We build drones in a small workshop, and our dealers want an aircraft for survey, inspection and search crews who are tired of landing every twenty minutes to change batteries. So: a hydrogen fuel cell multirotor, about 120 a year. It carries a 2 kg camera for at least an hour on one fill and takes off at no more than 25 kg. Cameras hang from four M4 screws on a 60 mm square, can be 250 mm high and 200 mm wide, and must be held to 3 g. The dealers fill bottles at 350 bar away from the aircraft. One person has to swap one in the field with a single hex key.

It works from a 3 m square pad, rotors included, in 5 to 30 °C and light rain. For the drive out, the arms come off by hand. The body then fits a box of 850 x 750 x 700 mm, and no loose piece is over a metre long. Crews will mix the arms up, so an arm that turns the wrong way for its place must not go in.

Now the bad days. If one motor quits, it comes down level. If the fuel cells quit, there are three minutes to land. Leaked gas must find its own way out and the supply must shut by itself. The bottle stays put in a 20 g stop, nose first. A 100 mm drop on slippery ground must not bend the landing gear. We can't laminate carbon here, and our moulding press only takes parts the size of a hand.

**Design reasoning**

**What the brief comes down to**

I budget 16.7 kg without payload. Metal structure, cables and gas may bring that nearer 20 kg, so I size the lift for 22 kg with the camera. The hard cases are a lost motor, a 10 g landing (420 N from the cylinder), a 20 g stop (840 N) and the 100 mm drop.

**Lift with one motor gone**

1. *Six rotors.* A quadcopter with the same disc area needs 840 mm propellers and still fits the pad, but it cannot stay level on three. With six, I can stop the failed rotor's opposite and fly on four. Each then lifts 22 / 4 = 5.5 kg, against 6.7 kg available. Yaw can no longer be controlled on its own.
2. *686 mm propellers, 800 mm from the centre.* Neighbours are also 800 mm apart, so 114 mm remains between discs. The whole spans 2 x (800 + 343) = 2,286 mm.
3. *Direct drive.* Hover takes about 1.1 N m at 2,770 rpm. The 8108-size motor gives 1.2 N m continuously and 2 N m at peak. Four-rotor flight needs about 2 x 5.5 / 6.7 = 1.6 N m, which is for a descent only. Two 6801 bearings carry each shaft.

**Power, gas and air**

4. *Two stacks, one on each side of the cylinder.* Together they give 2 x 37 V x 39 A = 2,900 W; hover with everything running takes about 2,550 W. A single stack underneath loses: only 49 mm lies between floor and cylinder, and a pack is 68 mm thick even when laid flat. That space also holds boards and battery.
5. *A 9 litre cylinder, lengthwise on top.* At 350 bar it holds about 0.215 kg of hydrogen, or 7.2 kWh. At 49 % efficiency, 7.2 x 0.49 / 2.55 = 1.4 h, less what is purged. Slung below, its 173 mm would cut the camera's 280 mm of height to 107.
6. *A converter between stacks and bus.* A stack rises to 59 V unloaded, and the 12-cell battery may see no more than 50.4 V. The battery covers peaks: six motors at full thrust take 5.4 kW. Alone it gives 44.4 V x 3.5 Ah / 2,275 W = 4.1 minutes.
7. *Air from below.* The cells shed about 2.6 kW. A flow of 6.3 m³/min warms by some 22 K in taking it away. Most of it enters by 46 belly slots of about 440 mm² each, the rest by nose and gills. Four 92 mm fans draw it outward through the stacks.
8. *Leaks go up and out.* Six 4 mm holes at the crown let hydrogen escape through a membrane. A sensor under the left trim closes a solenoid that also shuts when it loses power. Both relief devices vent under the chin.

**A frame that the cylinder can drop into**

9. *Two closed boxes joined by bulkheads.* An arm puts 66 N x 0.57 m = 38 N m into its socket. Each side of the body has two 1.5 mm decks of 7075, 42 mm apart, with bonded shear walls. One 3 mm plate would weigh much the same as the pair but have less than a hundredth of their bending stiffness. The gap between the boxes takes the cylinder.
10. *Bulkheads of 8 mm 6061.* They take M4 threads in their edges, so decks, floor and leg beams need no brackets.
11. *A yoke in the cylinder's neck groove*, on two 2 mm stays from the front arm sockets. Each stay takes 420 N and reaches about 80 MPa.

**Arms that come off, but go back only where they belong**

12. *Spigot and hand nut.* A 34 mm spigot enters 51 mm and an M40 x 1.5 collar draws it home. Power and signal connect in the same movement. Clockwise arms have their first key on top, the others below. With that key alone a wrong arm would still enter upside down, so each spigot has a second: 90° from the first on clockwise arms, 60° on the others. At a radius of 17 mm those 30° put a wrong arm's second key 9 mm from its slot, and the key is 4 mm wide.
13. *35 x 0.9 mm tube of 6061, curved up 20°.* Full thrust gives 66 N x 420 mm / 800 mm³ = 35 MPa at the spigot's end. Stiffness matters more: 39 N/mm with about 0.6 kg at the tip puts the first bending mode near 40 Hz, and hover turns at 46 Hz.

**Landing gear and camera**

14. *Legs leaning out 20°.* They widen the stance to 460 mm between skids and leave about 239 mm between the leg sockets at the payload plate. Legs are 20 x 1 mm tube of 7075.
15. *Payload plate on four rubber mounts*, each backed by a wire tether. At 3 g the camera loads them with 60 N.

**Making 120 a year without carbon or large mouldings**

- Cover, belly and shoulders: vacuum-formed ASA, trimmed on a router. Their shapes have to leave the former.
- Nose, cheeks, trims and fin: sintered PA12, painted. Lips, bosses and ducts come in one piece with no tool.
- Decks, walls, floor, bulkheads and stays: laser-cut aluminium, so they stay flat; threads are added in jigs.
- Sockets, spigots, collars and motor parts: turned.
- Pods: turned, welded to their sleeves, then milled at the motor seat, because welding pulls them out of true.
- Pod lids: moulded ASA. At 720 a year and 93 mm across they suit the press; the hollow and the screw wells have 1° of draft.
- Bought: cell packs, cylinder, valve, regulator, converter, battery, stators, magnet rings, speed controllers, propellers, fans and avionics.

**Wires and hoses**

- Each arm's two 14 AWG wires and signal pair run inside its tube. Converter and battery feed the power board by soldered 8 AWG leads.
- On the stack controller each kind of lead has its own plug, so the fans' 50 V cannot reach a sensor.
- Gas runs at 0.5 bar in 6 mm hose from a self-sealing coupling through a manifold to both stacks.

**Order of assembly**

1. Join floor, bulkheads and leg beams; fit boards, converter, manifold, avionics, cradles and battery tray.
2. Add sockets, decks, webs and walls.
3. Slide in the finished stacks; fit neck yoke and battery.
4. Fit cheeks and nose, then lower the cylinder, couple it and strap it down.
5. Fit belly, louvres, payload plate, the bonded upper shell and the landing gear.
6. Push in the arms, tighten the collars, fit propellers and cover.

To change the cylinder, undo two M3 screws, lift off the cover, pull coupling and plug, open two straps and lift. The battery comes out after it.

**Check against the brief**

- 2 kg for an hour: about 80 minutes by estimate; to be tested.
- Take-off mass, 25 kg: about 22 kg estimated; to be weighed. The 16.7 kg budget will probably be overrun.
- 3 m pad: met, 2,286 mm.
- Transport: met. The body is about 750 x 652 x 599 mm; an arm with its propeller turned in line is 876 mm.
- Arms off by hand: met, by the collar. No wrong-handed arm: met, whichever way up it is held, by the spacing of its two keys.
- Camera: met, with the 60 mm hole square, 280 mm of height and 239 mm of width. Holding at 3 g is to be tested.
- Cylinder change with one key: met, as long as each spare cylinder carries its own regulator and vent pipes.
- Filling away from the aircraft: met; the 350 bar cylinder lifts out with its valve, which has the filling port.
- One motor out: thrust suffices; level descent is to be tested.
- Three minutes on battery: 4.1 minutes to empty on paper, from a full charge; to be tested.
- Gas escape: provided; to be tested. Shut-off: provided from the regulator on, to be tested; missed ahead of it. The solenoid sits on the regulator, so a leak at the cylinder's neck can only vent. The shut-off must move into the cylinder valve, which will grow, and the nose must make room for it; the valve's size, mass and current have to be worked out, and how well a leak at the neck's own seal clears has to be tested.
- 20 g stop: the stays hold by calculation, at about 80 MPa against a yield near 500; yoke and screws are to be pull-tested.
- 100 mm drop: about 350 MPa estimated in the legs, against a yield near 500; not shown yet, and to be tested. The estimate needs the leg beams and frame to take some 60 % of the 22 J; legs that took it all would reach about 550 MPa and bend. The beams' share and their own stress have to be worked out first. If that leaves the legs near yield, their 1 mm wall must grow.
- 5 to 30 °C: cells estimated at 33 K over the inlet air; to be tested.
- Light rain: cooling air passes over the boards, so they are varnished; to be tested.

The weak spots are the mass, hover at 88 % of stack power, and an arm mode close to rotor speed. I want that last one measured before the first free flight. The arm tubes must also be made stiffer, until the mode is clear of every speed the rotors hold in flight, and of twice that speed, at which their two blades pass; their diameter has to be worked out. Spigots, collars, sleeves, pods, and sockets with the shell round them follow it, and the propellers must still clear the sleeves.

The model below still has the solenoid on the regulator and 35 mm arm tubes. I won't release it for flight until both are changed.

design.py (build123d, millimetres) builds the pieces and their assembly, and ends with product, the parts list, where each made piece names the folder of its shop programs. Its other words: bodies: what moves as one, the first standing still; joins: how the copies of a body hold; joints: a tree, each at 0 in the pose drawn; cables: drawn only; order: each copy with the way it comes from, and how far; show: about six seconds of the product at work; carries: the load of its use; yearly: how many are made in a year; spec: the ratings, loads, sizes and flows of such a product; drives: what moves each axis; tools: tool points with their payload; balances: it walks, flies, swims or balances. Part 1 of 4:

FILE: design.py
"""Hydrogen fuel cell hexacopter. The nose points to -y; the arms stand every 60 degrees from +x."""

import math
from functools import cache

from build123d import *


def sin(angle):
    return math.sin(math.radians(angle))


def cos(angle):
    return math.cos(math.radians(angle))


def tan(angle):
    return math.tan(math.radians(angle))


M2_5_CLEAR, M3_CLEAR, M4_CLEAR, TAPPING_PILOT, FAN_PILOT = 3, 3.4, 4.5, 2.3, 2.8
LEAD_IN, GLUE, DRAFT = 0.5, 0.2, 1

# Rotor pattern
ARMS = (240, 180, 120, 60, 0, 300)
SPIN = (-1, 1, -1, 1, -1, 1)  # 1 is anticlockwise from above; neighbours turn opposite ways for yaw control, rather than side against side
MOTOR_R, ARM_Z = 800, 480

# Hull: height, length to the nose, six points of the front quarter, half width
HULL_ROWS = [
    (299, 168, (34, 164), (58, 151), (82, 133), (108, 112), (140, 78), (152, 40), 153),  # flat bottom
    (305, 200, (38, 195), (65, 177), (92, 152), (124, 126), (171, 88), (186, 46), 187),
    (319, 234, (41, 227), (70, 203), (98, 168), (135, 138), (191, 96), (205, 50), 205),
    (343, 268, (43, 260), (75, 231), (106, 186), (145, 151), (202, 103), (213, 54), 213),
    (375, 294, (45, 286), (79, 255), (112, 201), (150, 161), (206, 107), (216, 54), 216),
    (410, 311, (46, 303), (82, 271), (118, 212), (155, 167), (208, 110), (220, 54), 220),
    (436, 321, (47, 313), (85, 279), (123, 220), (159, 172), (210, 113), (229, 54), 235),
    (453, 329, (48, 321), (88, 285), (129, 227), (164, 176), (212, 115), (244, 52), 263),
    (467, 335, (50, 327), (93, 291), (135, 235), (169, 180), (214, 117), (254, 52), 281),
    (ARM_Z, 339, (51, 331), (96, 295), (138, 239), (171, 182), (215, 118), (258, 52), 288),
    (492, 335, (50, 327), (94, 291), (136, 235), (166, 177), (208, 115), (251, 50), 281),
    (503, 325, (49, 317), (90, 283), (131, 226), (157, 168), (191, 108), (233, 48), 262),
    (514, 309, (47, 301), (84, 270), (117, 212), (138, 156), (162, 100), (200, 44), 224),
    (526, 285, (45, 277), (77, 249), (101, 194), (116, 142), (131, 90), (153, 39), 166),
    (540, 246, (39, 238), (67, 210), (86, 168), (97, 124), (105, 80), (113, 35), 117),
    (553, 196, (32, 188), (56, 165), (72, 132), (82, 98), (89, 63), (93, 28), 94),
    (565, 132, (23, 126), (40, 110), (52, 88), (60, 65), (64, 42), (67, 19), 68),
    (573, 66, (12, 63), (21, 55), (27, 44), (31, 33), (34, 21), (35, 10), 36),
    (575, 22, (4, 21), (7, 18), (9, 15), (10, 11), (11, 7), (12, 3), 12),
]
TAIL = 0.96  # the tail is a shorter copy of the nose
BELLY_Z, BACK, BELLY = HULL_ROWS[0][0], 1, -1
SKIN, SEAM, LIP = 1.5, 0.4, 8
UNDER, LIP_BACK = SKIN + 0.1, 2 * SKIN + 0.1  # depths of a lip's two faces under the outside
NOSE_END, TRIM_END, COVER_END = -188, 180, 274
SPINE_EDGE = [(62, -345, 0), (82, -268, 300), (92, -208, 300), (92, 205, 120), (70, COVER_END, 0)]
SILL_W, SILL_LAP, SILL_DEPTH, SILL_T, SILL_START, FOAM_W, FOAM_T = 3.5, 5, 2.5, 1.6, -280, 2.5, 1.5  # the cover's sides lie on a sill, on a strip of foam
COVER_EDGE = [(x - SEAM, y, r) for x, y, r in SPINE_EDGE]  # the cover lifts off, so its seam is twice as wide
TRIM_EDGE = [(161, NOSE_END, 0), (141, -125, 400), (116, -25, 700), (106, 90, 1200), (104, 205, 150), (84, COVER_END, 0)]
BAY_VENT_D, BAY_VENTS = 4, [(x, y) for x in (-3.5, 3.5) for y in (-10, 0, 10)]  # stray hydrogen leaves at the highest point, through a membrane that keeps rain out
MEMBRANE_SIZE = (16, 34, 0.3)
CHEEK_LOW, CHEEK_SLOPE = 349, 39  # the cheek's lower edge rises from here toward the nose
CHEEK_LIP_START = -244  # the lip under that edge keeps its full thickness, and ends behind the gills
CHEEK_FRONT = [(78, -283, 426), (68, -321, ARM_Z)]  # the ends of its front edge, which is cut square to the skin and butts on the nose
CUFF_START, CUFF_KNEE, CUFF_END, CUFF_FLARE = 228, 296, 311, 7
CUFF_SCREW_R = 303  # screws hold the upper shell, the belly and the cheeks on the arm sockets
SNOUT = [(-328, 102, 384, 460, 7), (-200, 184, 338, 463, 28)]  # y, width, bottom, top, corner radius
INTAKE_W, INTAKE_H, INTAKE_Z, GRILLE_T, GRILLE_FLANGE = 90, 62, 421, 2, 2.5
NOSE_SCREWS, NOSE_BOSS, NOSE_TAB = [(61, -308, 468), (80, -203, 346)], 7, 2.5  # from inside, through tabs of the cheeks
GILLS, GILL_H = [((-304, 392), (-253, 390)), ((-284, 377), (-236, 361))], 8
OUTLET_L, OUTLET_H, OUTLET_R, LOUVRE_GAP = 192, 96, 22, 2  # the louvre moves with its stack on the rubber mounts
INLET_L, INLET_W, INLET_PITCH, SOCKET_WAY = 46, 10, 14, 16
INLETS = [(26, 0, 6), (26, 126, 2), (78, 0, 8), (100, -42, 3), (127, 0, 4)]  # x, first y, slots: most of the cooling air comes in from below
SPOUT_Y, SPOUT_Z, SPOUT_D, SPOUT_X, SPOUT_COLLET = 62, 329, 8, 202, 12
LATCH_X, LATCH_Z, LEDGE_Y, LEDGE_Z, LEDGE_T, HOOK = 27, 506, -329, 476, 2, 3.5  # the cover's hook and screws
LUG_FOOT, SHELF_L = LATCH_Z - 5, 6  # the cover's lug stands on a shelf, in line with its screws
SCOOP_X, SCOOP_W, SCOOP_Z, SCOOP_REACH = 45, 18, 503.5, 8  # a fingertip goes in under the cover's rear edge on each side of the fin
BUTTON_X, BUTTON_Y, BUTTON_Z, BUTTON_D, BUTTON_BOSS, BUTTON_L = 52, 313, 493, 12, 16, 22  # power and arming buttons
FIN_Y, FIN_Z, FIN_KNEE, FIN_CHORD, FIN_T, FIN_SCREW, FIN_SHELF = 302, 490, 524, 34, 16, 11, 4
HEAD_Y, HEAD_Z, HEAD_L, HEAD_W, HEAD_ROOM, HEAD_DEPTH = 350, 586, 120, 70, (46, 26), 6

# Arm coupling, along the arm
SOCKET_R, SOCKET_L, BLOCK_L, BLOCK, BLOCK_W, BLOCK_D = 212, 114, 33, 42, 38, 48
STUB_D, STUB_PITCH, STUB_THREAD, PILOT_D, PILOT_L, SOCKET_BORE, SOCKET_SEAT = 40, 1.5, 14, 34, 51, 33, 49
SOCKET_SCREWS = [(along, across) for along in (7, 26) for across in (-9, 9)]
KEY_D, KEY_AT, KEY_SLOT, KEY_DEPTH = 4, -8, 4.1, 11  # the key finds its slot before the plug's poles meet
KEY_TURN = {angle: 90 + 90 * spin for angle, spin in zip(ARMS, SPIN)}  # clockwise arms have their first key on top, the others below
KEY_SPACING = {-1: 90, 1: 60}  # from the first key to the second, by the rotor's spin: neither kind of arm goes into the other's socket, whichever way up
FLANGE_D, FLANGE_T, TAIL_L, PLUG_D, PLUG_L, PLUG_PIN, SEAL_CORD, SEAL_GAP = 38, 4, 50, 29, 14, 10, 1.5, 1.2
NOSE_LAND, REAR_LAND, RELIEF_D, RELIEF_RAMP = 1.5, 12, 31.6, 4  # the spigot bears on two lands; the first is too short to wedge when the arm is started askew
COLLAR_D, COLLAR_L, COLLAR_GRIP, COLLAR_NOSE, COLLAR_THREAD = 46, 53, 35, 42, 13
DRAG_AT, DRAG_ROOT, DRAG_W = 21, 38.3, 2.6  # an O-ring in the collar drags on the tube, and keeps the collar from shaking loose
JOINT_R = SOCKET_R + SOCKET_L
CUFF_D, CUFF_PLAY = STUB_D + 0.1, 0.15
BELLY_WALL = SKIN + 0.12  # under screws and mounts; the belly is formed from thicker sheet
CUFF_WALL = {BACK: SKIN, BELLY: BELLY_WALL}

TUBE_D, TUBE_WALL, BEND_R, SWEEP, ROOT_PIN, PIN_D = 35, 0.9, 830, 20, 43, 3
TUBE_CHAMFER = 0.4  # leads the tube through the collar's O-ring
TUBE_R = JOINT_R + FLANGE_T
BEND_START = TUBE_R + TAIL_L
BEND_END_R, BEND_END_Z = BEND_START + BEND_R * sin(SWEEP), ARM_Z + BEND_R * (1 - cos(SWEEP))
SLEEVE_D, SLEEVE_L, SLEEVE_REACH, SLEEVE_SEAT, SLEEVE_PIN = 40, 55, 94, 34, 16
SLEEVE_NECK, NECK_START = 38, 30  # necked for the weld, which has a land of 4 above and below it on the pod
SLEEVE_START = (MOTOR_R - BEND_END_R) / cos(SWEEP) - SLEEVE_REACH  # along the tube from the end of its bend

# Pod and motor, in heights over the motor's seat
SEAT_Z, POD_D, POD_WALL, POD_TOP, POD_BOTTOM, WEB_T, LID_H = 561, 93, 1.5, 26, -23, 4, 4
LOOM_HOLE, LOOM_Z, VENT_D, VENT_R, VENT_ANGLES, LID_SCREW_Y = 9, -9, 18, 34, (0, 45, 135, 225, 315), 34
BUTTRESS_ARC, BUTTRESS_H, BUTTRESS_R, BUTTRESS_NOSE, SEAT_FILLET, WELD_WALL = 55, 7, 23.5, 2, 1, 2  # a buttress and a thicker wall keep the sleeve's weld from flexing with each blade
BASE_D, BASE_T, BASE_PCD, TOWER_D, TOWER_H, STATOR_BORE, STATOR_Z = 44, 6, 35, 29, 21, 26, 11
SHAFT_D, BEARING_D, BEARING_W, RING_D, LOWER_BEARING, WAVE_T = 12, 21, 5, 14.9, 5, 0.5
STATOR_D, STATOR_T, SLOTS, MAGNETS = 81, 8, 36, 42
BELL_D, BELL_TOP, BELL_RIM, BELL_SKIN, BELL_HUB, BELL_HUB_Z, YOKE_BORE, BELL_LIP = 86, 28, 23, 1.5, 28, 22.5, 84, 20.5
BELL_SLOTS, BELL_SLOT_W = 12, 10  # the bell's rim is a fan: it draws air through the lid, past the speed controller and through web and stator
LID_SLOT, LID_SLOT_PITCH, LID_SLOT_ROWS = (26, 5), (30, 8), 7
SHAFT_COLLAR, SHAFT_PRESS, PROP_PILOT, PROP_PCD, HUB_D, HUB_T, CLAMP_T = 15, 0.04, 10, 21, 30, 9, 2
ESC_L, ESC_W, ESC_H, ESC_SCREW_Y, ESC_EAR = 48, 34, 13, 24, 2
PROP_R, BLADE_ROOT = 343, 7
BLADE = [(11, 22, 0, 7.5), (13, 28, 8, 7), (16, 46, 15, 6), (19, 57, 17, 5.5), (21, 59, 16, 5), (21, 57, 13.5, 4.5), (20, 54, 11.5, 4), (19, 50, 10, 3.6),
         (18, 46, 8.7, 3.2), (16.5, 41, 7.7, 2.8), (14, 35, 7, 2.4), (11.5, 28, 6.4, 2), (8, 19, 6, 1.5)]  # root to tip: lead, chord, pitch angle, thickness

SKID_X, SKID_L, GEAR_D, GEAR_WALL, LEG_Y, LEG_LEAN = 230, 540, 20, 1, 78, 20
TEE_W, TEE_L, TEE_H, TEE_R, TEE_BOSS, TEE_SHOULDER, TEE_PIN = 25, 45, 46, 12, 24, 13, 34
SKID_Z = TEE_R + (TEE_W / 2 - TEE_R) * sin(LEG_LEAN)
LEG_TOP, BEAM_T, BEAM_W, BEAM_WAIST, BEAM_BOLT = 331, 5, 44, 12, 14  # along the leg from the skid
LEG_SOCKET_L, LEG_FLANGE_T, LEG_PCD, LEG_PILOT, LEG_SEAT, LEG_BOLT = 48, 5, 34, 3, 42, 8
LEG_MOUTH = LEG_TOP - BEAM_T - LEG_SOCKET_L
LEG_SLOT_X, LEG_SLOT_L, LEG_SLOT_W = 129, 42, 28

# Fuel cell stacks, one each side
STACK_X, STACK_Z, STACK_W, PACK_L, PACK_H, CELLS, CHANNEL, FILTER_SIZE = 130, 393, 68, 160, 100, 60, (1.5, 82), (158, 94, 3)
COLLECTOR_T, INSULATOR_T, INSULATOR_RIM, TAB_L, TAB_W, TAB_Z, TAB_HOLE, PLATE_T, PLATE_H = 0.5, 1, 2.5, 18, 16, -10, 11, 12, 120
PORT_Z, PORT_SEAL, ROD_X, ROD_Z, MOUNT_X, MOUNT_D, STACK_MOUNT_D, MOUNT_L = 44, 9, 24, 55, 24, 12, 15, 15
PEG_X, PEG_D, PEG_L = 9, 4, 6
PLATE_POCKET, POCKET_DEPTH, EAR_X = [(15, 5, 4.5), (15, 12, 2), (29, 12, 4.5), (29, 39, 4.5)], 10, 17  # half a pocket: x, y, corner radius
FAN, FAN_T, FAN_HOLES, SHROUD_T, SHROUD_LEDGE, SHROUD_SCREW_Z, LOUVRE_T = 92, 25, 82.5, 14, 2.5, 8, 2
PLATE_Y = PACK_L / 2 + COLLECTOR_T + INSULATOR_T
STACK_END = PLATE_Y + PLATE_T
SHROUD_X = STACK_X + STACK_W / 2
FAN_X = SHROUD_X + SHROUD_T

FRAME_T, DECK_T, FLOOR_Z, FLOOR_W, BULKHEAD_W, CHORD = 8, 1.5, 322, 176, 332, 11
BULKHEAD_Y = STACK_END + MOUNT_L + FRAME_T / 2
DECK_Z = ARM_Z - BLOCK / 2 - DECK_T
DECK_TOP = ARM_Z + BLOCK / 2 + DECK_T
WEB_X, WEB_L, DECK_BOLTS, STRAP_X, FLOOR_SCREW_X, POST_X = 96, 64, (114, 154), 102, 80, 50
WALLS = {"side": ((229, 24), 131, 109), "corner": ((158, 118), 109, 72), "inner": ((106, -107), 90, 214)}  # between the decks: start, heading, length
WALL_BAY, WALL_HOLE, WALL_TAB, TAB_PLAY = 36, 26, 10, 0.4
GROMMET_HOLE, LOOM_AT = 16, (111, 150)
POST_L = FLOOR_Z - DECK_T - BELLY_Z - SKIN
TETHER_LUG, PAYLOAD_T, PAYLOAD_HOLES, PAYLOAD_SOCKET = 0.8, 2, 60, (0, 90)
PAYLOAD_Z = BELLY_Z + SKIN - BELLY_WALL - MOUNT_L - 2 * TETHER_LUG

# Gas supply
TANK_D, TANK_Z, TANK_FRONT, TANK_REAR, TANK_DOME, NECK_L, VALVE_L = 173, DECK_Z, -272, 256, 62, 22, 18
NECK_D, NECK_FLANGE, YOKE_Y, YOKE_PLAY, YOKE_SCREWS, STAY_T = 30, 40, -263, 0.5, (27, 36), 2  # the yoke holds the cylinder lengthwise, to 20 g
REGULATOR_D, REGULATOR_L, REGULATOR_PORT, NIPPLE_D, NIPPLE_L, NIPPLE_CATCH = 30, 64, 20, 8, 10, 0.4
REGULATOR_Y = TANK_FRONT - VALVE_L - REGULATOR_D / 2
VENT_PIPE_D, VENT_PIPE_WALL, VENT_PIPE_L, VENT_PIPE_SEAT = 6, 0.5, 70, 8
RELIEFS = {"valve": (-20, TANK_FRONT - VALVE_L / 2, 420), "regulator": (24, REGULATOR_Y, 434)}  # the mouths of the relief devices; a pipe leads each out under the chin
SNIFFER_AT, SNIFFER_SIZE = (106, 26, 535), (12, 20, 8)  # the hydrogen sensor hangs high up, under the left trim
PAD_T, PAD_W, SADDLE_T, SADDLE_ARC, CRADLE_SCREW_R, CRADLE_SCREW_ANGLE, STRAP_T = 2, 20, 3, 100, 96.5, 40, 1.2
SADDLE_R = TANK_D / 2 + PAD_T + SADDLE_T
MANIFOLD_Y, MANIFOLD_L, MANIFOLD_W, MANIFOLD_H, GALLERY_Z, MANIFOLD_SCREW, FITTING_L = -190, 40, 16, 20, 13, 13, 14
PURGE_X, PURGE_Y, PURGE_SCREW, PURGE_PORT, PURGE_LOW, PURGE_OUT = 48, 100, 9, 22, 10, 15

# Electrics on the floor
BOARD_T, BOARD_Z = 1.6, FLOOR_Z - DECK_T + 8
POWER_AT, POWER_SIZE, POWER_HOLES = (0, 161), (140, 80), (112, 60)
CONTROL_AT, CONTROL_SIZE, CONTROL_HOLES = (52, 46), (70, 88), (61, 79)
CONVERTER_AT, CONVERTER_SIZE, CONVERTER_HOLES, CONVERTER_STRIP = (-45, 47), (70, 90, 34), (58, 78), (36, 12, 16)
RADIO_SIZE, AERIAL_Y, AERIAL_SIZE = (54, 26, 12), -140, (70, 12, 1)
TRAY_Y, TRAY_SIZE, TRAY_HOLES, PILOT_SIZE, DAMPER_NECK = -148, (110, 46), (96, 32), (80, 44, 16), 7
BATTERY_Y, BATTERY_SIZE, BATTERY_STRAP_X, SHIELD_T = -55, (136, 90, 48), 48, 0.5  # the battery at its largest size, 17.5 under the cylinder
TRAY_WALL, TRAY_PLAY, WELL_Z, EAR_D, EAR_H = 1.5, 0.5, 304, 7, 10  # its tray hangs in the floor
BATTERY_Z = WELL_Z + TRAY_WALL
BATTERY_PLUG_AT, BATTERY_PLUG_SIZE, BATTERY_PLUG_SEAT = (9, BATTERY_Y + BATTERY_SIZE[1] / 2, 345), (22, 11, 26), 10  # AS150U
ARM_PLUGS = {300: (65, -18), 0: (65, 0), 60: (65, 18), 240: (-65, -18), 180: (-65, 0), 120: (-65, 18)}  # on the power board
SIGNAL_X, XT30_PITCH, MAIN_PITCH = 38, 5, 14
ZH_PITCH, PH_PITCH, XH_PITCH = 1.5, 2, 2.5  # JST plugs: none fits the header of another series
POWER_PLUGS = {"battery": (9, -30), "converter": (-21, -30), "pilot": (-42, -31), "control": (42, -31), "payload": (-6, -19), "battery link": (9, -19), "button": (42, 33)}
CONTROL_PLUGS = {"supply": (0, 38), "link": (-12, -39), "regulator": (16, -39), "manifold": (1.5, -39), "purge": (-15, 39), "thermistor right": (-30, 29),
                 "thermistor left": (30, 29), "fan 1": (30, -12), "fan 2": (30, 4), "fan 3": (-30, -28), "fan 4": (-30, 18), "stacks": (-30, -5), "leak": (30, -26)}

LOW = (Align.CENTER, Align.CENTER, Align.MIN)
HIGH = (Align.CENTER, Align.CENTER, Align.MAX)
FRONT_LOW = (Align.CENTER, Align.MIN, Align.MIN)
SIDES = (1, -1)
CORNERS = [(a, b) for a in SIDES for b in SIDES]


def polar(radius, angle, across=0):
    return radius * cos(angle) - across * sin(angle), radius * sin(angle) + across * cos(angle)


def bolt_circle(diameter):
    return [polar(diameter / 2, 45 + 90 * k) for k in range(4)]


def grid(size, centre=(0, 0)):
    return [(centre[0] + a * size[0] / 2, centre[1] + b * size[1] / 2) for a, b in CORNERS]


def mirrored(points):
    """A half outline and its mirror image across x = 0."""
    return [*points, *((-x, *rest) for x, *rest in points[::-1] if x)]


def outline(points, radius=0):
    """A closed outline through (x, y) or (x, y, corner radius)."""
    with BuildSketch(mode=Mode.PRIVATE) as sketch:
        with BuildLine():
            Polyline([p[:2] for p in points], close=True)
        make_face()
        for x, y, *own in points:
            if size := own[0] if own else radius:
                fillet(sketch.vertices().sort_by_distance((x, y, 0))[0], size)
    return sketch.sketch


def half_section(*profiles):
    """The section of a turned piece, from runs of (diameter, z)."""
    return Plane.XZ * outline([(d / 2, z) for profile in profiles for d, z in profile])


def block(x, y, z, mode=Mode.ADD):
    """A box between two values on each axis."""
    with Locations((x[0], y[0], z[0])):
        Box(x[1] - x[0], y[1] - y[0], z[1] - z[0], align=Align.MIN, mode=mode)


def peg(at, way, diameter, length, mode=Mode.ADD):
    with Locations(Plane(at, z_dir=way)):
        Cylinder(diameter / 2, length, align=LOW, mode=mode)


def drill(at, way, diameter, depth):
    peg(at, way, diameter, depth, Mode.SUBTRACT)


def blind(at, way, diameter, thread, core, depth):
    """A blind tapped hole: the thread at its major diameter, the tap drill beyond it."""
    drill(at, way, diameter, thread)
    drill(at, way, core, depth)


# ---- Hull


def ring(points):
    return Edge.make_spline(points, periodic=True, parameters=list(range(len(points) + 1)))


def level(row):
    z, nose, *between, side = row
    quarter = [(0, nose), *between, (side, 0)]
    half = [(x, y * (TAIL if k < 3 else 1)) for k, (x, y) in enumerate(quarter)] + [(x, -y) for x, y in quarter[-2::-1]]
    return [Vector(x, y, z) for x, y in mirrored(half)]


@cache
def hull(way, depth=0.0, count=22):
    """The back or the belly, lofted from the chine through level sections that lie depth under the outside."""
    levels = [level(row) for row in HULL_ROWS[::way] if (row[0] - ARM_Z) * way >= 0]
    steps = [sum((q - p).length for p, q in zip(a, b)) / len(a) for a, b in zip(levels, levels[1:])]
    run = [sum(steps[:k]) for k in range(len(levels))]
    ribs = [Edge.make_spline(list(rib), parameters=run).geom_adaptor() for rib in zip(*levels)]
    sections = []
    for k in range(count):
        at = run[-1] * k / (count - 1)
        points = [Vector(rib.Value(at)) for rib in ribs]
        along = ring(points).geom_adaptor()
        rise = [Vector(rib.DN(at, 1)) * way if k else Vector(0, 0, 1) for rib in ribs]
        inward = [Vector(along.DN(j, 1)).cross(up).normalized() if k < count - 1 else Vector(0, 0, -way) for j, up in enumerate(rise)]
        sections.append(Wire([ring([p + n * depth for p, n in zip(points, inward)])]))
    return Solid.make_loft(sections)


def cuff(angle, wall, end=CUFF_END):
    """The flared fairing round an arm socket; with no wall, its inside."""
    neck = CUFF_D + 2 * wall
    section = half_section([(0, CUFF_START), (neck + 2 * (CUFF_KNEE - CUFF_START) * tan(CUFF_FLARE), CUFF_START), (neck, CUFF_KNEE), (neck, end), (0, end)])
    return Plane((0, 0, ARM_Z), x_dir=(*polar(1, angle + 90), 1), z_dir=polar(1, angle)) * Solid.revolve(section.face(), 360, Axis.Z)


def shifted(edge, dx):
    return [(x + dx, y, r) for x, y, r in edge]


def upright(plan, z0=300, z1=600):
    return Solid.extrude(Pos(0, 0, z0) * plan.face(), (0, 0, z1 - z0))


def between(y0, y1):
    return Solid.make_box(700, y1 - y0, 400, Plane((-350, y0, 250)))


def outboard(edge, dx):
    """What lies to the left of an edge that is moved out by dx."""
    return upright(outline([*shifted(edge, dx), (230, edge[-1][1]), (230, edge[0][1])]))


def cheek_wedge(grow):
    """What lies above the cheek's lower edge, behind its front edge and ahead of the belly."""
    reach, low = 170, CHEEK_LOW - grow / cos(CHEEK_SLOPE)
    side = outline([(NOSE_END + grow, low - grow * tan(CHEEK_SLOPE)), (NOSE_END + grow, low + reach * tan(CHEEK_SLOPE)), (NOSE_END - reach, low + reach * tan(CHEEK_SLOPE))])
    knee, top = map(Vector, CHEEK_FRONT)
    front = Plane(knee, z_dir=(top - knee).cross(Vector(polar(1, 300))))
    return Solid.extrude(Plane.YZ * side.face(), (250, 0, 0)).split(front.offset(-grow), keep=Keep.TOP)


def along_seam(inner, outer, top, bottom, start, end):
    """A strip along the cover's left seam: across from the seam, in depth under the outside, and along y."""
    return (hull(BACK, top) & (outboard(SPINE_EDGE, inner) - outboard(SPINE_EDGE, outer)) & between(start, end)) - hull(BACK, bottom)


def sill(start, end):
    return along_seam(-SILL_W, SILL_LAP, SILL_DEPTH, SILL_DEPTH + SILL_T, start, end)


@cache
def make_left_cover_seal():
    """Drawn at its free thickness; the sill squeezes it by a third."""
    with BuildPart() as seal:
        add(along_seam(-FOAM_W - 2 * SEAM, -2 * SEAM, SKIN, SKIN + FOAM_T, SILL_START, COVER_END - 1))
    return seal.part


def make_right_cover_seal():
    with BuildPart() as seal:
        add(mirror(make_left_cover_seal(), Plane.YZ, mode=Mode.PRIVATE))
    return seal.part


def make_vent_membrane():
    with BuildPart() as membrane:
        Box(*MEMBRANE_SIZE, align=HIGH)
    return membrane.part


def make_spine_cover():
    with BuildPart() as cover:
        add(hull(BACK))
        add(upright(outline(mirrored(COVER_EDGE)), ARM_Z + SEAM / 2), mode=Mode.INTERSECT)
        add(hull(BACK, SKIN), mode=Mode.SUBTRACT)
        for x, y in BAY_VENTS:
            drill((x, y, ARM_Z), (0, 0, 1), BAY_VENT_D, 100)
    return cover.part


@cache
def make_left_shoulder():
    plan = outline([*shifted(TRIM_EDGE, SEAM), (115, COVER_END), (115, 300), (320, 300), (320, NOSE_END)])
    with BuildPart() as shoulder:
        add(hull(BACK))
        add([cuff(a, SKIN) for a in (0, 60)])
        add(upright(plan, ARM_Z + SEAM / 2), mode=Mode.INTERSECT)
        add(hull(BACK, SKIN), mode=Mode.SUBTRACT)
        add([cuff(a, 0, CUFF_END + 1) for a in (0, 60)], mode=Mode.SUBTRACT)
        for angle in (0, 60):
            drill((*polar(CUFF_SCREW_R, angle), ARM_Z), (0, 0, 1), M2_5_CLEAR, CUFF_D)
    return shoulder.part


def make_right_shoulder():
    with BuildPart() as shoulder:
        add(mirror(make_left_shoulder(), Plane.YZ, mode=Mode.PRIVATE))
    return shoulder.part


def make_belly():
    with BuildPart() as belly:
        add(hull(BELLY))
        add([cuff(a, SKIN) for a in (0, 60, 120, 180)])
        block((-320, 320), (NOSE_END, 350), (BELLY_Z - 1, ARM_Z - SEAM / 2), Mode.INTERSECT)
        add(hull(BELLY, SKIN), mode=Mode.SUBTRACT)
        add([cuff(a, 0, CUFF_END + 1) for a in (0, 60, 120, 180)], mode=Mode.SUBTRACT)
        with BuildSketch(Plane.YZ):
            with Locations((0, STACK_Z)):
                RectangleRounded(OUTLET_L, OUTLET_H, OUTLET_R)
        extrude(amount=270, both=True, mode=Mode.SUBTRACT)
        with BuildSketch(Plane.XY.offset(BELLY_Z - 1)):  # ways for the legs, the payload's mounts and socket, and the cooling air
            with Locations(grid((2 * LEG_SLOT_X, 2 * LEG_Y))):
                SlotOverall(LEG_SLOT_L, LEG_SLOT_W)
            with Locations(grid((2 * POST_X, 2 * BULKHEAD_Y))):
                Circle(2.5)
            with Locations(PAYLOAD_SOCKET):
                Circle(SOCKET_WAY / 2)
            with Locations([(side * x, y + k * INLET_PITCH) for side in SIDES for x, y, count in INLETS for k in range(count)]):
                SlotOverall(INLET_L, INLET_W)
        extrude(amount=12, mode=Mode.SUBTRACT)
        for angle in ARMS[1:5]:
            drill((*polar(CUFF_SCREW_R, angle), ARM_Z), (0, 0, -1), M2_5_CLEAR, CUFF_D)
        drill((SPOUT_X - 6, SPOUT_Y, SPOUT_Z), (1, 0, 0), SPOUT_D, 25)
    return belly.part


@cache
def make_left_cheek():
    """The fairing round a front arm root. Its lips lie behind the side trim, the shoulder, the belly and the nose."""
    ahead = between(-350, NOSE_END - SEAM)
    face = outboard(SPINE_EDGE, SEAM) & ahead
    lip = outboard(SPINE_EDGE, 3) & between(-350, NOSE_END + LIP)
    with BuildPart() as tabs:
        for x, y, z in NOSE_SCREWS:
            block((x - 4.5, 130), (y, y + NOSE_TAB), (z - 4.5, z + 4.5))
            drill((x, y, z), (0, 1, 0), M3_CLEAR, NOSE_TAB)
        add(hull(BELLY, UNDER + 1), mode=Mode.INTERSECT)
    with BuildPart() as cheek:
        add([hull(BACK) & face, hull(BELLY) & ahead & cheek_wedge(0)])
        add([hull(BACK, UNDER) & lip, hull(BELLY, UNDER) & between(CHEEK_LIP_START, NOSE_END + LIP) & cheek_wedge(LIP)])
        add(cuff(300, SKIN + CUFF_PLAY))
        add([hull(BACK, LIP_BACK), hull(BELLY, LIP_BACK)], mode=Mode.SUBTRACT)
        add([tabs.part, sill(SILL_START, NOSE_END + LIP)])
        add(cuff(300, CUFF_PLAY, CUFF_END + 1), mode=Mode.SUBTRACT)
        drill((*polar(CUFF_SCREW_R, 300), ARM_Z), (0, 0, -1), M2_5_CLEAR, CUFF_D)
    return cheek.part


@cache
def left_trim():
    """The band beside the spine cover. Its lip is bonded under the shoulder; its ends lie on the lips of the cheek and the tail trim."""
    start, end = NOSE_END + LIP + SEAM, TRIM_END - LIP - SEAM
    free = between(start, end)
    with BuildPart() as trim:
        add(hull(BACK) & between(NOSE_END, TRIM_END))
        add(outboard(TRIM_EDGE, 0), mode=Mode.SUBTRACT)
        add(hull(BACK, UNDER) & free)
        add(outboard(TRIM_EDGE, LIP), mode=Mode.SUBTRACT)
        add(outboard(SPINE_EDGE, SEAM), mode=Mode.INTERSECT)
        add(hull(BACK, LIP_BACK), mode=Mode.SUBTRACT)
        add(hull(BACK, SKIN) - free, mode=Mode.SUBTRACT)
        add(sill(start, end))
    return trim.part


def make_left_trim():
    (x, y, z), (width, length, _) = SNIFFER_AT, SNIFFER_SIZE
    with BuildPart() as pad:  # for the hydrogen sensor
        block((x - width / 2, x + width / 2), (y - length / 2, y + length / 2), (z, z + 30))
        add(hull(BACK, SILL_DEPTH), mode=Mode.INTERSECT)
    with BuildPart() as trim:
        add([left_trim(), pad.part])
    return trim.part


def make_right_trim():
    with BuildPart() as trim:
        add(mirror(left_trim(), Plane.YZ, mode=Mode.PRIVATE))
    return trim.part


def make_right_cheek():
    with BuildPart() as cheek:
        add(mirror(make_left_cheek(), Plane.YZ, mode=Mode.PRIVATE))
    return cheek.part


def snout(wall):
    """The intake's chin, or its inside."""
    sections = [Plane.XZ.offset(-y - (0 if k else wall)) * Pos(0, (low + high) / 2) * RectangleRounded(width - 2 * wall, high - low - 2 * wall, radius - wall, mode=Mode.PRIVATE)
                for k, (y, width, low, high, radius) in enumerate(SNOUT)]
    return Solid.make_loft([section.wire() for section in sections])


def intake():
    mouth = Plane.XZ.offset(-SNOUT[0][0] - 2 * SKIN) * Pos(0, INTAKE_Z) * RectangleRounded(INTAKE_W, INTAKE_H, 3, mode=Mode.PRIVATE)
    return Solid.extrude_taper(mouth.face(), (0, -12, 0), -DRAFT)


def gills(side):
    """The slots in one side of the chin."""
    slots = [Plane.YZ.offset(side * 46) * SlotCenterPoint(((a[0] + b[0]) / 2, (a[1] + b[1]) / 2), b, GILL_H, mode=Mode.PRIVATE) for a, b in GILLS]
    return [extrude(slot, 100, dir=(side, 0, 0), mode=Mode.PRIVATE) for slot in slots]


def vent_mouths():
    return [(x, y, z + VENT_PIPE_SEAT - VENT_PIPE_L) for x, y, z in RELIEFS.values()]


def under_cheeks():
    left = cheek_wedge(SEAM)
    return [left, left.mirror(Plane.YZ)]


@cache
def make_nose():
    with BuildPart() as ledge:  # the cover's tongue hooks under it
        with BuildSketch(Plane.XZ.offset(-LEDGE_Y)):
            with Locations((0, LEDGE_Z - LEDGE_T / 2)):
                Rectangle(32, LEDGE_T)
        extrude(amount=12, taper=-DRAFT)
        add(hull(BELLY, SKIN / 2), mode=Mode.INTERSECT)
    half_wall = hull(BELLY, SKIN / 2) + snout(SKIN / 2)
    with BuildPart() as bosses:  # for its screws, and funnels that guide the vent pipes
        for x, y, z in mirrored(NOSE_SCREWS):
            peg((x, y, z), (0, -1, 0), NOSE_BOSS, 40)
            drill((x, y, z), (0, -1, 0), TAPPING_PILOT, 9)
        for x, y, z in vent_mouths():
            with Locations((x, y, z - 5)):
                Cylinder(VENT_PIPE_D / 2 + 2, 13, align=LOW)
            with Locations((x, y, z + 8)):
                Cone(VENT_PIPE_D / 2 + 2, VENT_PIPE_D / 2 + 6, 6, align=LOW)
                Cone(VENT_PIPE_D / 2 + 0.5, VENT_PIPE_D / 2 + 4.5, 6, align=LOW, mode=Mode.SUBTRACT)
        add(half_wall, mode=Mode.INTERSECT)
    chin, duct, openings = snout(0), snout(SKIN), [intake(), *gills(1), *gills(-1)]
    with BuildPart() as nose:
        add(hull(BELLY))
        block((-200, 200), (-350, NOSE_END - SEAM), (BELLY_Z, ARM_Z - SEAM / 2), Mode.INTERSECT)
        add(chin)
        add(under_cheeks(), mode=Mode.SUBTRACT)
        add(hull(BELLY, SKIN), mode=Mode.SUBTRACT)
        add(duct, mode=Mode.SUBTRACT)
        add([ledge.part, bosses.part])
        add(openings, mode=Mode.SUBTRACT)
        for x, y, z in vent_mouths():
            drill((x, y, z - 5), (0, 0, 1), VENT_PIPE_D + 1, 13)
    return nose.part


def make_grille():
    """Its flange is bonded behind the intake's rim."""
    with BuildPart() as grille:
        with BuildSketch():
            RectangleRounded(INTAKE_W + 2 * GRILLE_FLANGE, INTAKE_H + 2 * GRILLE_FLANGE, 5)
        extrude(amount=-GRILLE_T)
        with BuildSketch():
            RectangleRounded(INTAKE_W - SEAM, INTAKE_H - SEAM, 3)
        extrude(amount=1)
        with BuildSketch():
            with GridLocations(43, 5, 2, 11):
                SlotOverall(40, 3)
        extrude(amount=GRILLE_T, both=True, mode=Mode.SUBTRACT)
    return grille.part


def make_louvre():
    """Stands on the fans, with z outward and y up; its slats throw the warm air downward."""
    length, height, corner = OUTLET_L - 2 * LOUVRE_GAP, OUTLET_H - 2 * LOUVRE_GAP, OUTLET_R - LOUVRE_GAP
    with BuildPart() as louvre:
        with BuildSketch() as mouth:
            RectangleRounded(length, height, corner)
        extrude(amount=40)
        with BuildSketch():
            RectangleRounded(length - 4, height - 4, corner - 2)
        extrude(amount=40, mode=Mode.SUBTRACT)
        split(bisect_by=Plane((0, 0, 19), z_dir=(0, -sin(9), cos(9))), keep=Keep.BOTTOM)
        with Locations([Location((0, 11 * k, 4.5), (-50, 0, 0)) for k in range(-3, 4)]):
            Box(OUTLET_L, 9, 1.2)
        Box(18, height, LOUVRE_T, align=LOW)
        Box(1.6, height, 9, align=LOW)
        extrude(mouth.sketch, amount=40, mode=Mode.INTERSECT)
        for x, y in grid((FAN - FAN_HOLES, FAN_HOLES)):
            drill((x, y, 0), (0, 0, 1), 4, LOUVRE_T)
            drill((x, y, LOUVRE_T), (0, 0, 1), 7.4, 40)
        for x, y in grid((FAN + FAN_HOLES, FAN_HOLES)):  # room for the heads of the fans' outer screws
            drill((x, y, 0), (0, 0, 1), 8, 3.5)
    return louvre.part


def make_tail_trim():
    """Joins the two side trims round the tail; it carries the fin, the cover's screws and both buttons."""
    def plan(grow, tail):
        edge = shifted(TRIM_EDGE, grow)
        return outline(mirrored([*edge[:-1], (edge[-1][0], tail, 0), (130, tail, 0), (130, 340, 0)]))

    wall_y = COVER_END + SEAM
    with BuildPart() as bosses:
        block((-LATCH_X - 7, LATCH_X + 7), (wall_y, wall_y + 4), (LATCH_Z - 7, 540))
        block((-FIN_T / 2 - 3, FIN_T / 2 + 3), (wall_y, 340), (FIN_Z - FIN_SHELF, 540))
        for side in SIDES:
            peg((side * LATCH_X, wall_y, LATCH_Z), (0, 1, 0), 10, 50)
        block((-LATCH_X - 6, LATCH_X + 6), (wall_y - SHELF_L, wall_y + 4), (LUG_FOOT - 3, LUG_FOOT))
        add(hull(BACK, SKIN), mode=Mode.INTERSECT)
    with BuildPart() as cups:
        with Locations([(side * SCOOP_X, wall_y - SCOOP_REACH - SKIN, SCOOP_Z - SKIN) for side in SIDES]):
            Box(SCOOP_W + 2 * SKIN, 50, 30, align=FRONT_LOW)
        add(hull(BACK, SILL_DEPTH), mode=Mode.INTERSECT)
    rail = sill(TRIM_END - LIP, wall_y + 2)
    with BuildPart() as trim:
        add(hull(BACK) & upright(plan(0, wall_y), ARM_Z + SEAM / 2) & between(TRIM_END + SEAM, 350))
        add(hull(BACK, UNDER) & upright(plan(LIP, COVER_END - LIP), ARM_Z + 2) & between(TRIM_END - LIP, 350))
        add(upright(Pos(0, SEAM) * outline(mirrored(shifted(SPINE_EDGE, SEAM))), ARM_Z), mode=Mode.SUBTRACT)
        add(hull(BACK, LIP_BACK), mode=Mode.SUBTRACT)
        add([bosses.part, cups.part, rail, rail.mirror(Plane.YZ)])
        with Locations([(side * SCOOP_X, wall_y - SCOOP_REACH, SCOOP_Z) for side in SIDES]):
            Box(SCOOP_W, 60, 30, align=FRONT_LOW, mode=Mode.SUBTRACT)
        for side in SIDES:
            button = (side * BUTTON_X, BUTTON_Y, BUTTON_Z)
            peg(button, (0, -1, 0), BUTTON_D + 5, BUTTON_BOSS)
            drill(button, (0, 1, 0), BUTTON_D + 3.5, 10)
            drill(button, (0, -1, 0), BUTTON_D + 0.4, BUTTON_L)
            drill((side * LATCH_X, COVER_END, LATCH_Z), (0, 1, 0), M3_CLEAR, 10)
            drill((side * LATCH_X, wall_y + 4, LATCH_Z), (0, 1, 0), 7, 50)
            drill((0, FIN_Y + side * FIN_SCREW, FIN_Z), (0, 0, -1), M3_CLEAR, FIN_SHELF)
        with BuildSketch(Plane.XY.offset(FIN_Z)):
            with Locations((0, FIN_Y)):
                Ellipse(FIN_T / 2 + GLUE, FIN_CHORD / 2 + GLUE)
        extrude(amount=50, mode=Mode.SUBTRACT)
        drill((0, FIN_Y, FIN_Z), (0, 0, -1), 8, FIN_SHELF)
    return trim.part


def ovals(rows):
    """Level ellipses from rows of (z, y, half width, half length)."""
    return [Pos(0, y, z) * Ellipse(a, b, mode=Mode.PRIVATE) for z, y, a, b in rows]


def make_fin():
    blade = ovals([(FIN_KNEE, FIN_Y, FIN_T / 2, FIN_CHORD / 2), (HEAD_Z - 6.5, 332, FIN_T / 2, 26)])
    dish = ovals([(HEAD_Z - 12, HEAD_Y - 6, 15, 36), (HEAD_Z - 7, HEAD_Y - 1, 30, 54), (HEAD_Z, HEAD_Y, HEAD_W / 2, HEAD_L / 2)])
    way = ovals([(FIN_Z, FIN_Y, 4, 4), (FIN_KNEE, FIN_Y, 4, 5), (HEAD_Z - HEAD_DEPTH, 324, 4, 9)])
    with BuildPart() as fin:
        extrude(blade[0], amount=FIN_Z - FIN_KNEE)
        loft(blade)
        loft(dish)
        with BuildSketch(Plane.XY.offset(HEAD_Z)):
            with Locations((0, HEAD_Y)):
                Ellipse(HEAD_ROOM[1], HEAD_ROOM[0])
        extrude(amount=-HEAD_DEPTH, mode=Mode.SUBTRACT)
        loft(way, ruled=True, mode=Mode.SUBTRACT)
        for side in SIDES:
            drill((0, FIN_Y + side * FIN_SCREW, FIN_Z), (0, 0, 1), TAPPING_PILOT, 11)
    return fin.part


def make_radome():
    long, wide = HEAD_ROOM
    outside = ovals([(0, 0, HEAD_W / 2, HEAD_L / 2), (6, 0, 31, 54), (11, 0, 20, 36), (13, 0, 7, 13)])
    inside = ovals([(-2, 0, wide - 1.5, long - 1.5), (5, 0, wide - 2, long - 3), (9.5, 0, 16, 29)])
    with BuildPart() as radome:
        loft(outside)
        with BuildSketch():
            Ellipse(wide - GLUE, long - GLUE)
        extrude(amount=-2)
        loft(inside, ruled=True, mode=Mode.SUBTRACT)
    return radome.part


def make_cover_tongue():
    """Bonded under the cover's nose: its block stands on the nose's ledge, and its toe hooks under it."""
    toe, back = LEDGE_Z - LEDGE_T - SEAM, LEDGE_Y + SEAM
    with BuildPart() as tongue:
        add(hull(BACK, UNDER))
        block((-12, 12), (LEDGE_Y - 4, LEDGE_Y + 10), (ARM_Z + 4, 520), Mode.INTERSECT)
        with BuildSketch(Plane.YZ):
            Polygon((back + 5, ARM_Z + 5), (back - HOOK, ARM_Z + 5), (back - HOOK, LEDGE_Z + GLUE), (back, LEDGE_Z + GLUE), (back, toe), (back - HOOK, toe - 0.3),
                    (back - HOOK, toe - 2.5), (back, toe - 4), (back + 5, toe - 4), align=None)
        extrude(amount=12, both=True)
    return tongue.part


def make_cover_lug():
    face = COVER_END + SEAM
    with BuildPart() as lug:
        add(hull(BACK, UNDER))
        block((-LATCH_X - 6, LATCH_X + 6), (face - 12, face), (LUG_FOOT, 550), Mode.INTERSECT)
        block((-LATCH_X + 6, LATCH_X - 6), (face - 13, face + 1), (LATCH_Z - 6, LATCH_Z + 14), Mode.SUBTRACT)
        for side in SIDES:
            drill((side * LATCH_X, face, LATCH_Z), (0, -1, 0), 4, 9)
    return lug.part


# ---- Arms: outsides and bores of the turned pieces as (diameter, z)

SOCKET_STUB = [(STUB_D - 2 * STUB_PITCH + 0.6, SOCKET_L), (STUB_D, SOCKET_L - 1.2), (STUB_D, BLOCK_L), (BLOCK_D, BLOCK_L)]
SOCKET_MOUTH = [(PILOT_D + 1, SOCKET_L), (PILOT_D, SOCKET_L - LEAD_IN), (PILOT_D, SOCKET_SEAT), (SOCKET_BORE, SOCKET_SEAT)]
SOCKET_BACK = [(BLOCK_D - 1, 0), (BLOCK_D, LEAD_IN)]
SOCKET_THROAT = [(SOCKET_BORE + 1, 0), (SOCKET_BORE, LEAD_IN)]
STUB_RELIEF = (STUB_D - 2.2, SOCKET_L - STUB_THREAD - 3, 3)  # diameter, z, width
SOCKET_WAIST = (STUB_D - 3, BLOCK_L + 0.5, 38.5)
RECEPTACLE_SCREW, RECEPTACLE_HOLE = 6, 2.6  # a close hole, in line with the first key's slot, clocks the receptacle


def groove(root, start, width, surface):
    beyond = surface + math.copysign(1, surface - root)
    revolve(half_section([(root, start), (beyond, start), (beyond, start + width), (root, start + width)]), Axis.Z, mode=Mode.SUBTRACT)


def arm_socket(hand):
    """Hand 1 takes the arms whose rotors turn anticlockwise."""
    section = half_section(SOCKET_STUB, SOCKET_BACK[::-1], SOCKET_THROAT, SOCKET_MOUTH[::-1])
    with BuildPart() as socket:
        revolve(section, Axis.Z)
        groove(*STUB_RELIEF, STUB_D)
        groove(*SOCKET_WAIST, STUB_D)
        with BuildSketch():
            Circle(BLOCK_D)
            Rectangle(BLOCK, BLOCK_W, mode=Mode.SUBTRACT)
        extrude(amount=BLOCK_L + 1, mode=Mode.SUBTRACT)
        for along, across in SOCKET_SCREWS:
            drill((-BLOCK / 2, across, along), (1, 0, 0), 4, BLOCK)
        drill((-STUB_D / 2, 0, CUFF_SCREW_R - SOCKET_R), (1, 0, 0), 2.5, STUB_D)
        drill((0, 0, SOCKET_SEAT + RECEPTACLE_SCREW), (-1, 0, 0), RECEPTACLE_HOLE, STUB_D)
        for turn, width in ((0, KEY_SLOT), (KEY_SPACING[hand], KEY_SLOT + 0.5)):  # the first key alone sets the angle
            with Locations(Rot(0, 0, turn) * Pos(-STUB_D, 0, SOCKET_L - KEY_DEPTH)):
                Box(STUB_D - 10, width, KEY_DEPTH, align=(Align.MIN, Align.CENTER, Align.MIN), mode=Mode.SUBTRACT)
    return socket.part


def make_clockwise_socket():
    return arm_socket(-1)


def make_anticlockwise_socket():
    return arm_socket(1)


PILOT_FIT, TAIL_D, SPIGOT_END = PILOT_D - 0.04, TUBE_D - 2 * TUBE_WALL - 0.3, FLANGE_T + TAIL_L
SPIGOT_PILOT = [(PILOT_FIT - 1.4, -PILOT_L), (PILOT_FIT, 2 - PILOT_L), (PILOT_FIT, 0), (FLANGE_D, 0), (FLANGE_D, FLANGE_T)]
RELIEF_START = SPIGOT_PILOT[1][1] + NOSE_LAND
SPIGOT_RELIEF = [(PILOT_FIT, RELIEF_START), (RELIEF_D, RELIEF_START + RELIEF_RAMP), (RELIEF_D, -REAR_LAND - RELIEF_RAMP), (PILOT_FIT, -REAR_LAND)]
SPIGOT_TAIL = [(TAIL_D - 1, SPIGOT_END), (TAIL_D, SPIGOT_END - LEAD_IN), (TAIL_D, FLANGE_T), (FLANGE_D, FLANGE_T)]
SPIGOT_NOSE = [(PLUG_D + 0.4, -PILOT_L), (PLUG_D, -PILOT_L + 0.2), (PLUG_D, PLUG_L - PILOT_L), (28, PLUG_L - PILOT_L), (28, 5)]
SPIGOT_BORE = [(30.5, SPIGOT_END), (30.5, 7), (28, 5)]


def arm_spigot(hand):
    section = half_section(SPIGOT_PILOT[:2], SPIGOT_RELIEF, SPIGOT_PILOT[2:], SPIGOT_TAIL[-2::-1], SPIGOT_BORE, SPIGOT_NOSE[-2::-1])
    with BuildPart() as spigot:
        revolve(section, Axis.Z)
        for turn in (0, KEY_SPACING[hand]):
            drill((0, 0, KEY_AT), (*polar(-1, turn), 0), KEY_D + 0.1, PILOT_D)
        drill((0, 0, PLUG_PIN - PILOT_L), (-1, 0, 0), PIN_D + 0.1, PILOT_D)
        drill((-PILOT_D, 0, FLANGE_T + ROOT_PIN), (1, 0, 0), PIN_D + 0.1, 2 * PILOT_D)
    return spigot.part


def make_clockwise_spigot():
    return arm_spigot(-1)


def make_anticlockwise_spigot():
    return arm_spigot(1)


COLLAR_LIP = COLLAR_THREAD + FLANGE_T
COLLAR_BACK = [(COLLAR_D - 1, 0), (COLLAR_D, LEAD_IN), (COLLAR_D, COLLAR_GRIP)]
COLLAR_FRONT = [(COLLAR_NOSE - 1, COLLAR_L), (COLLAR_NOSE, COLLAR_L - LEAD_IN), (COLLAR_NOSE, COLLAR_GRIP + 4), (COLLAR_D, COLLAR_GRIP)]
COLLAR_NUT = [(STUB_D + 0.6, 0), (STUB_D, 0.3), (STUB_D, COLLAR_THREAD), (STUB_D + 0.4, COLLAR_THREAD), (STUB_D + 0.4, COLLAR_LIP), (TUBE_D + 0.4, COLLAR_LIP)]
COLLAR_BORE = [(39, COLLAR_L), (39, COLLAR_LIP + 9), (TUBE_D + 0.4, COLLAR_LIP + 9)]


def make_arm_collar():
    section = half_section(COLLAR_BACK, COLLAR_FRONT[-2::-1], COLLAR_BORE, COLLAR_NUT[::-1])
    with BuildPart() as collar:
        revolve(section, Axis.Z)
        groove(DRAG_ROOT, DRAG_AT, DRAG_W, TUBE_D)
    return collar.part


def on_tube(distance):
    """A point of the tube's outer straight, from the tube's root."""
    return Vector(BEND_END_R - TUBE_R, 0, BEND_END_Z - ARM_Z) + Vector(cos(SWEEP), 0, sin(SWEEP)) * distance


TUBE_HOLES = [(Vector(ROOT_PIN, 0, 0), Vector(0, 0, -1)), (on_tube(SLEEVE_START + SLEEVE_PIN), Vector(sin(SWEEP), 0, -cos(SWEEP)))]


def make_arm_tube():
    with BuildPart() as tube:
        with BuildLine():
            root = Line((0, 0, 0), (TAIL_L, 0, 0))
            TangentArc(root @ 1, on_tube(0), tangent=(1, 0, 0))
            Line(on_tube(0), on_tube(SLEEVE_START + SLEEVE_SEAT))
        with BuildSketch(Plane.YZ):
            Circle(TUBE_D / 2)
            Circle(TUBE_D / 2 - TUBE_WALL, mode=Mode.SUBTRACT)
        sweep()
        chamfer([end.outer_wire().edge() for end in tube.faces().filter_by(GeomType.PLANE)], TUBE_CHAMFER)
        for at, way in TUBE_HOLES:
            drill(at, way, PIN_D + 0.1, TUBE_D)
    return tube.part


SLEEVE_OUTSIDE = [(SLEEVE_D - 2, 0), (SLEEVE_D, 3), (SLEEVE_D, NECK_START), (SLEEVE_NECK, NECK_START + 3), (SLEEVE_NECK, SLEEVE_L)]
SLEEVE_BORE = [(TUBE_D + 1, 0), (TUBE_D + GLUE, 0.4), (TUBE_D + GLUE, SLEEVE_SEAT), (TUBE_D - 1, SLEEVE_SEAT), (TUBE_D - 1, SLEEVE_L)]

def make_pod_sleeve():
    section = half_section(SLEEVE_OUTSIDE, SLEEVE_BORE[::-1])
    with BuildPart() as sleeve:
        revolve(section, Axis.Z)
        with Locations(Plane((0, 0, SLEEVE_REACH), z_dir=(-cos(SWEEP), 0, sin(SWEEP)))):
            Cylinder(POD_D / 2, 150, mode=Mode.SUBTRACT)
        drill((0, 0, SLEEVE_PIN), (1, 0, 0), PIN_D + 0.1, SLEEVE_D)
    return sleeve.part


POD_BORE, WELD_BORE = POD_D - 2 * POD_WALL, POD_D - 2 * WELD_WALL
POD_OUTSIDE = [(POD_D - 1, POD_TOP), (POD_D, POD_TOP - LEAD_IN), (POD_D, POD_BOTTOM)]
POD_UPPER = [(POD_BORE + 0.6, POD_TOP), (WELD_BORE, POD_TOP - 0.8), (WELD_BORE, BUTTRESS_H), (BEARING_D + 1, BUTTRESS_H)]
POD_LOWER = [(POD_BORE + 0.6, POD_BOTTOM), (POD_BORE, POD_BOTTOM + 0.3), (POD_BORE, -WEB_T), (BEARING_D + 1, -WEB_T)]
POD_TAPS = [(0, side * y) for y in (LID_SCREW_Y, ESC_SCREW_Y) for side in SIDES]
SINK_D = 9.2  # ISO 10642 M4


def motor_seat_sketch():
    """The pod's floor, round the buttress that stands between the two vents on the arm's side."""
    with BuildSketch() as seat:
        Circle(POD_BORE / 2)
        Polygon((0, 0), *(polar(POD_D, 180 - side * BUTTRESS_ARC / 2) for side in SIDES), align=None, mode=Mode.SUBTRACT)
        Circle(BUTTRESS_R)
        for radius, size in ((POD_BORE / 2, VENT_D / 2), (BUTTRESS_R, BUTTRESS_NOSE)):
            for side in SIDES:
                fillet(seat.vertices().sort_by_distance((*polar(radius, 180 - side * BUTTRESS_ARC / 2), 0))[0], size)
    return seat.sketch


def make_pod():
    section, seat = half_section(POD_OUTSIDE, POD_LOWER, POD_UPPER[::-1]), motor_seat_sketch()
    with BuildPart() as pocket:
        extrude(seat, amount=POD_TOP, dir=(0, 0, 1))
        fillet(pocket.edges().group_by(Axis.Z)[0], SEAT_FILLET)
    with BuildPart() as pod:
        revolve(section, Axis.Z)
        add(pocket.part, mode=Mode.SUBTRACT)
        for angle in VENT_ANGLES:
            drill((*polar(VENT_R, angle), 0), (0, 0, -1), VENT_D, WEB_T)
        for x, y in POD_TAPS:
            drill((x, y, 0), (0, 0, -1), 3, WEB_T)
        with Locations([Plane((x, y, -WEB_T), z_dir=(0, 0, -1)) for x, y in bolt_circle(BASE_PCD)]):
            CounterSinkHole(M4_CLEAR / 2, SINK_D / 2, WEB_T, 90)
        drill((-POD_D / 2 + 4, 0, LOOM_Z), (-1, 0, 0), LOOM_HOLE, 6)
    return pod.part


LID_FLOOR, LID_ROOM, LID_LIP, WELL_D, WELL_SEAT = POD_BOTTOM - LID_H, POD_BORE - 3.4, 2.5, 6.2, 2.5


def screw_well(side, wall, top):
    """A tapered well round a lid screw; with no wall, its inside."""
    foot = WELL_D / 2 + wall + (-WEB_T - LID_FLOOR) * tan(DRAFT)
    return Solid.make_cone(foot, foot - (top - LID_FLOOR) * tan(DRAFT), top - LID_FLOOR, Plane((0, side * LID_SCREW_Y, LID_FLOOR)))


def lid_room():
    depth = LID_H - SKIN + LID_LIP
    with BuildPart(mode=Mode.PRIVATE) as room:
        with Locations((0, 0, LID_FLOOR + SKIN)):
            Cone(LID_ROOM / 2 - depth * tan(DRAFT), LID_ROOM / 2, depth, align=LOW)
        fillet(room.edges().sort_by(Axis.Z)[0], LID_H - LEAD_IN - SKIN)
    return room.part


def make_pod_lid():
    room = lid_room()
    with BuildPart() as lid:
        with Locations((0, 0, LID_FLOOR)):
            Cylinder(POD_D / 2, LID_H, align=LOW)
        fillet(lid.edges().sort_by(Axis.Z)[0], LID_H - 0.5)
        peg((0, 0, POD_BOTTOM), (0, 0, 1), POD_BORE - 2 * SEAM, LID_LIP)
        chamfer(lid.edges().sort_by(Axis.Z)[-1], 0.4)
        add(room, mode=Mode.SUBTRACT)
        for side in SIDES:
            add(screw_well(side, SKIN, -WEB_T))
        fillet(lid.edges().filter_by_position(Axis.Z, LID_FLOOR + SKIN - 0.1, LID_FLOOR + SKIN + 0.1).filter_by(lambda edge: edge.length < 50), 0.6)
        for side in SIDES:
            add(screw_well(side, 0, -WEB_T - WELL_SEAT), mode=Mode.SUBTRACT)
            drill((0, side * LID_SCREW_Y, -WEB_T), (0, 0, -1), M3_CLEAR, WELL_SEAT)
        with BuildSketch(Plane.XY.offset(LID_FLOOR)):  # air inlets and drains
            with GridLocations(*LID_SLOT_PITCH, 2, LID_SLOT_ROWS):
                SlotOverall(*LID_SLOT)
        extrude(amount=SKIN, mode=Mode.SUBTRACT)
    return lid.part


# ---- Motor and propeller. Thrust runs from the bell through the shaft's collar and end washer to the lower bearing; the wave washer
# between the upper bearing and the bell preloads both bearings the same way, so the inner rings slide on the shaft.

UPPER_BEARING, BEARING_SEAT = TOWER_H - BEARING_W, BEARING_D + 0.02  # 21 H7, for a 6801 in retaining compound
BASE_OUTSIDE = [(STATOR_BORE - 1, TOWER_H), (STATOR_BORE - 0.04, TOWER_H - LEAD_IN), (STATOR_BORE - 0.04, STATOR_Z), (TOWER_D, STATOR_Z), (TOWER_D, BASE_T), (BASE_D, BASE_T), (BASE_D, 0)]
BASE_UPPER = [(BEARING_D + 0.6, TOWER_H), (BEARING_SEAT, TOWER_H - 0.3), (BEARING_SEAT, UPPER_BEARING), (BEARING_D - 2, UPPER_BEARING), (BEARING_D - 2, LOWER_BEARING + BEARING_W)]
BASE_LOWER = [(BEARING_D + 0.6, 0), (BEARING_SEAT, 0.3), (BEARING_SEAT, LOWER_BEARING + BEARING_W), (BEARING_D - 2, LOWER_BEARING + BEARING_W)]


def make_motor_base():
    section = half_section(BASE_OUTSIDE, BASE_LOWER, BASE_UPPER[-2::-1])
    with BuildPart() as base:
        revolve(section, Axis.Z)
        for x, y in bolt_circle(BASE_PCD):
            drill((x, y, 0), (0, 0, 1), 4, BASE_T)
    return base.part


BELL_FLOOR, BELL_FOOT = BELL_TOP - BELL_SKIN, TOWER_H + WAVE_T
BELL_UNDER = [(14.5, BELL_FOOT), (14.5, BELL_HUB_Z), (BELL_HUB, BELL_HUB_Z), (BELL_HUB, BELL_FLOOR), (STATOR_D, BELL_FLOOR), (STATOR_D, BELL_LIP)]
BELL_SPIGOT = [(YOKE_BORE - 0.7, BELL_LIP), (YOKE_BORE - 0.06, BELL_LIP + 0.3), (YOKE_BORE - 0.06, BELL_RIM), (BELL_D, BELL_RIM)]
BELL_EDGE = [(BELL_D - 2, BELL_TOP), (BELL_D, BELL_TOP - 1), (BELL_D, BELL_RIM)]
BELL_SEAT = [(SHAFT_COLLAR + 0.2, BELL_TOP), (SHAFT_COLLAR + 0.2, BELL_FLOOR), (SHAFT_D + 0.6, BELL_FLOOR), (SHAFT_D, BELL_FLOOR - 0.3), (SHAFT_D, BELL_FOOT)]


def make_motor_bell():
    section = half_section(BELL_UNDER, BELL_SPIGOT, BELL_EDGE[-2::-1], BELL_SEAT)
    with BuildPart() as bell:
        revolve(section, Axis.Z)
        for x, y in bolt_circle(PROP_PCD):
            drill((x, y, BELL_TOP), (0, 0, -1), 3, BELL_TOP - BELL_HUB_Z)
        with BuildSketch(Plane.XY.offset(BELL_LIP)):
            with PolarLocations(BELL_D / 2, BELL_SLOTS):
                Rectangle(BELL_SLOT_W, BELL_SLOT_W)
        extrude(amount=BELL_FLOOR - BELL_LIP, mode=Mode.SUBTRACT)
    return bell.part


SHAFT_END, SHAFT_TOP, SHAFT_THREAD, SHAFT_DRILL = LOWER_BEARING, BELL_TOP + 5, 9, 13
JOURNAL_D, PRESS_D = SHAFT_D - 0.01, SHAFT_D + SHAFT_PRESS
SHAFT_JOURNAL = [(SHAFT_D - 1, SHAFT_END), (JOURNAL_D, SHAFT_END + LEAD_IN), (JOURNAL_D, BELL_FOOT), (PRESS_D, BELL_FOOT), (PRESS_D, BELL_FLOOR),
                 (SHAFT_COLLAR, BELL_FLOOR), (SHAFT_COLLAR, BELL_TOP)]
SHAFT_NOSE = [(PROP_PILOT - 1, SHAFT_TOP), (PROP_PILOT - 0.06, SHAFT_TOP - LEAD_IN), (PROP_PILOT - 0.06, BELL_TOP), (SHAFT_COLLAR, BELL_TOP)]


def make_motor_shaft():
    section = half_section([(0, SHAFT_END)], SHAFT_JOURNAL, SHAFT_NOSE[-2::-1], [(0, SHAFT_TOP)])
    with BuildPart() as shaft:
        revolve(section, Axis.Z)
        blind((0, 0, SHAFT_END), (0, 0, 1), 5, SHAFT_THREAD, 4.2, SHAFT_DRILL)
    return shaft.part
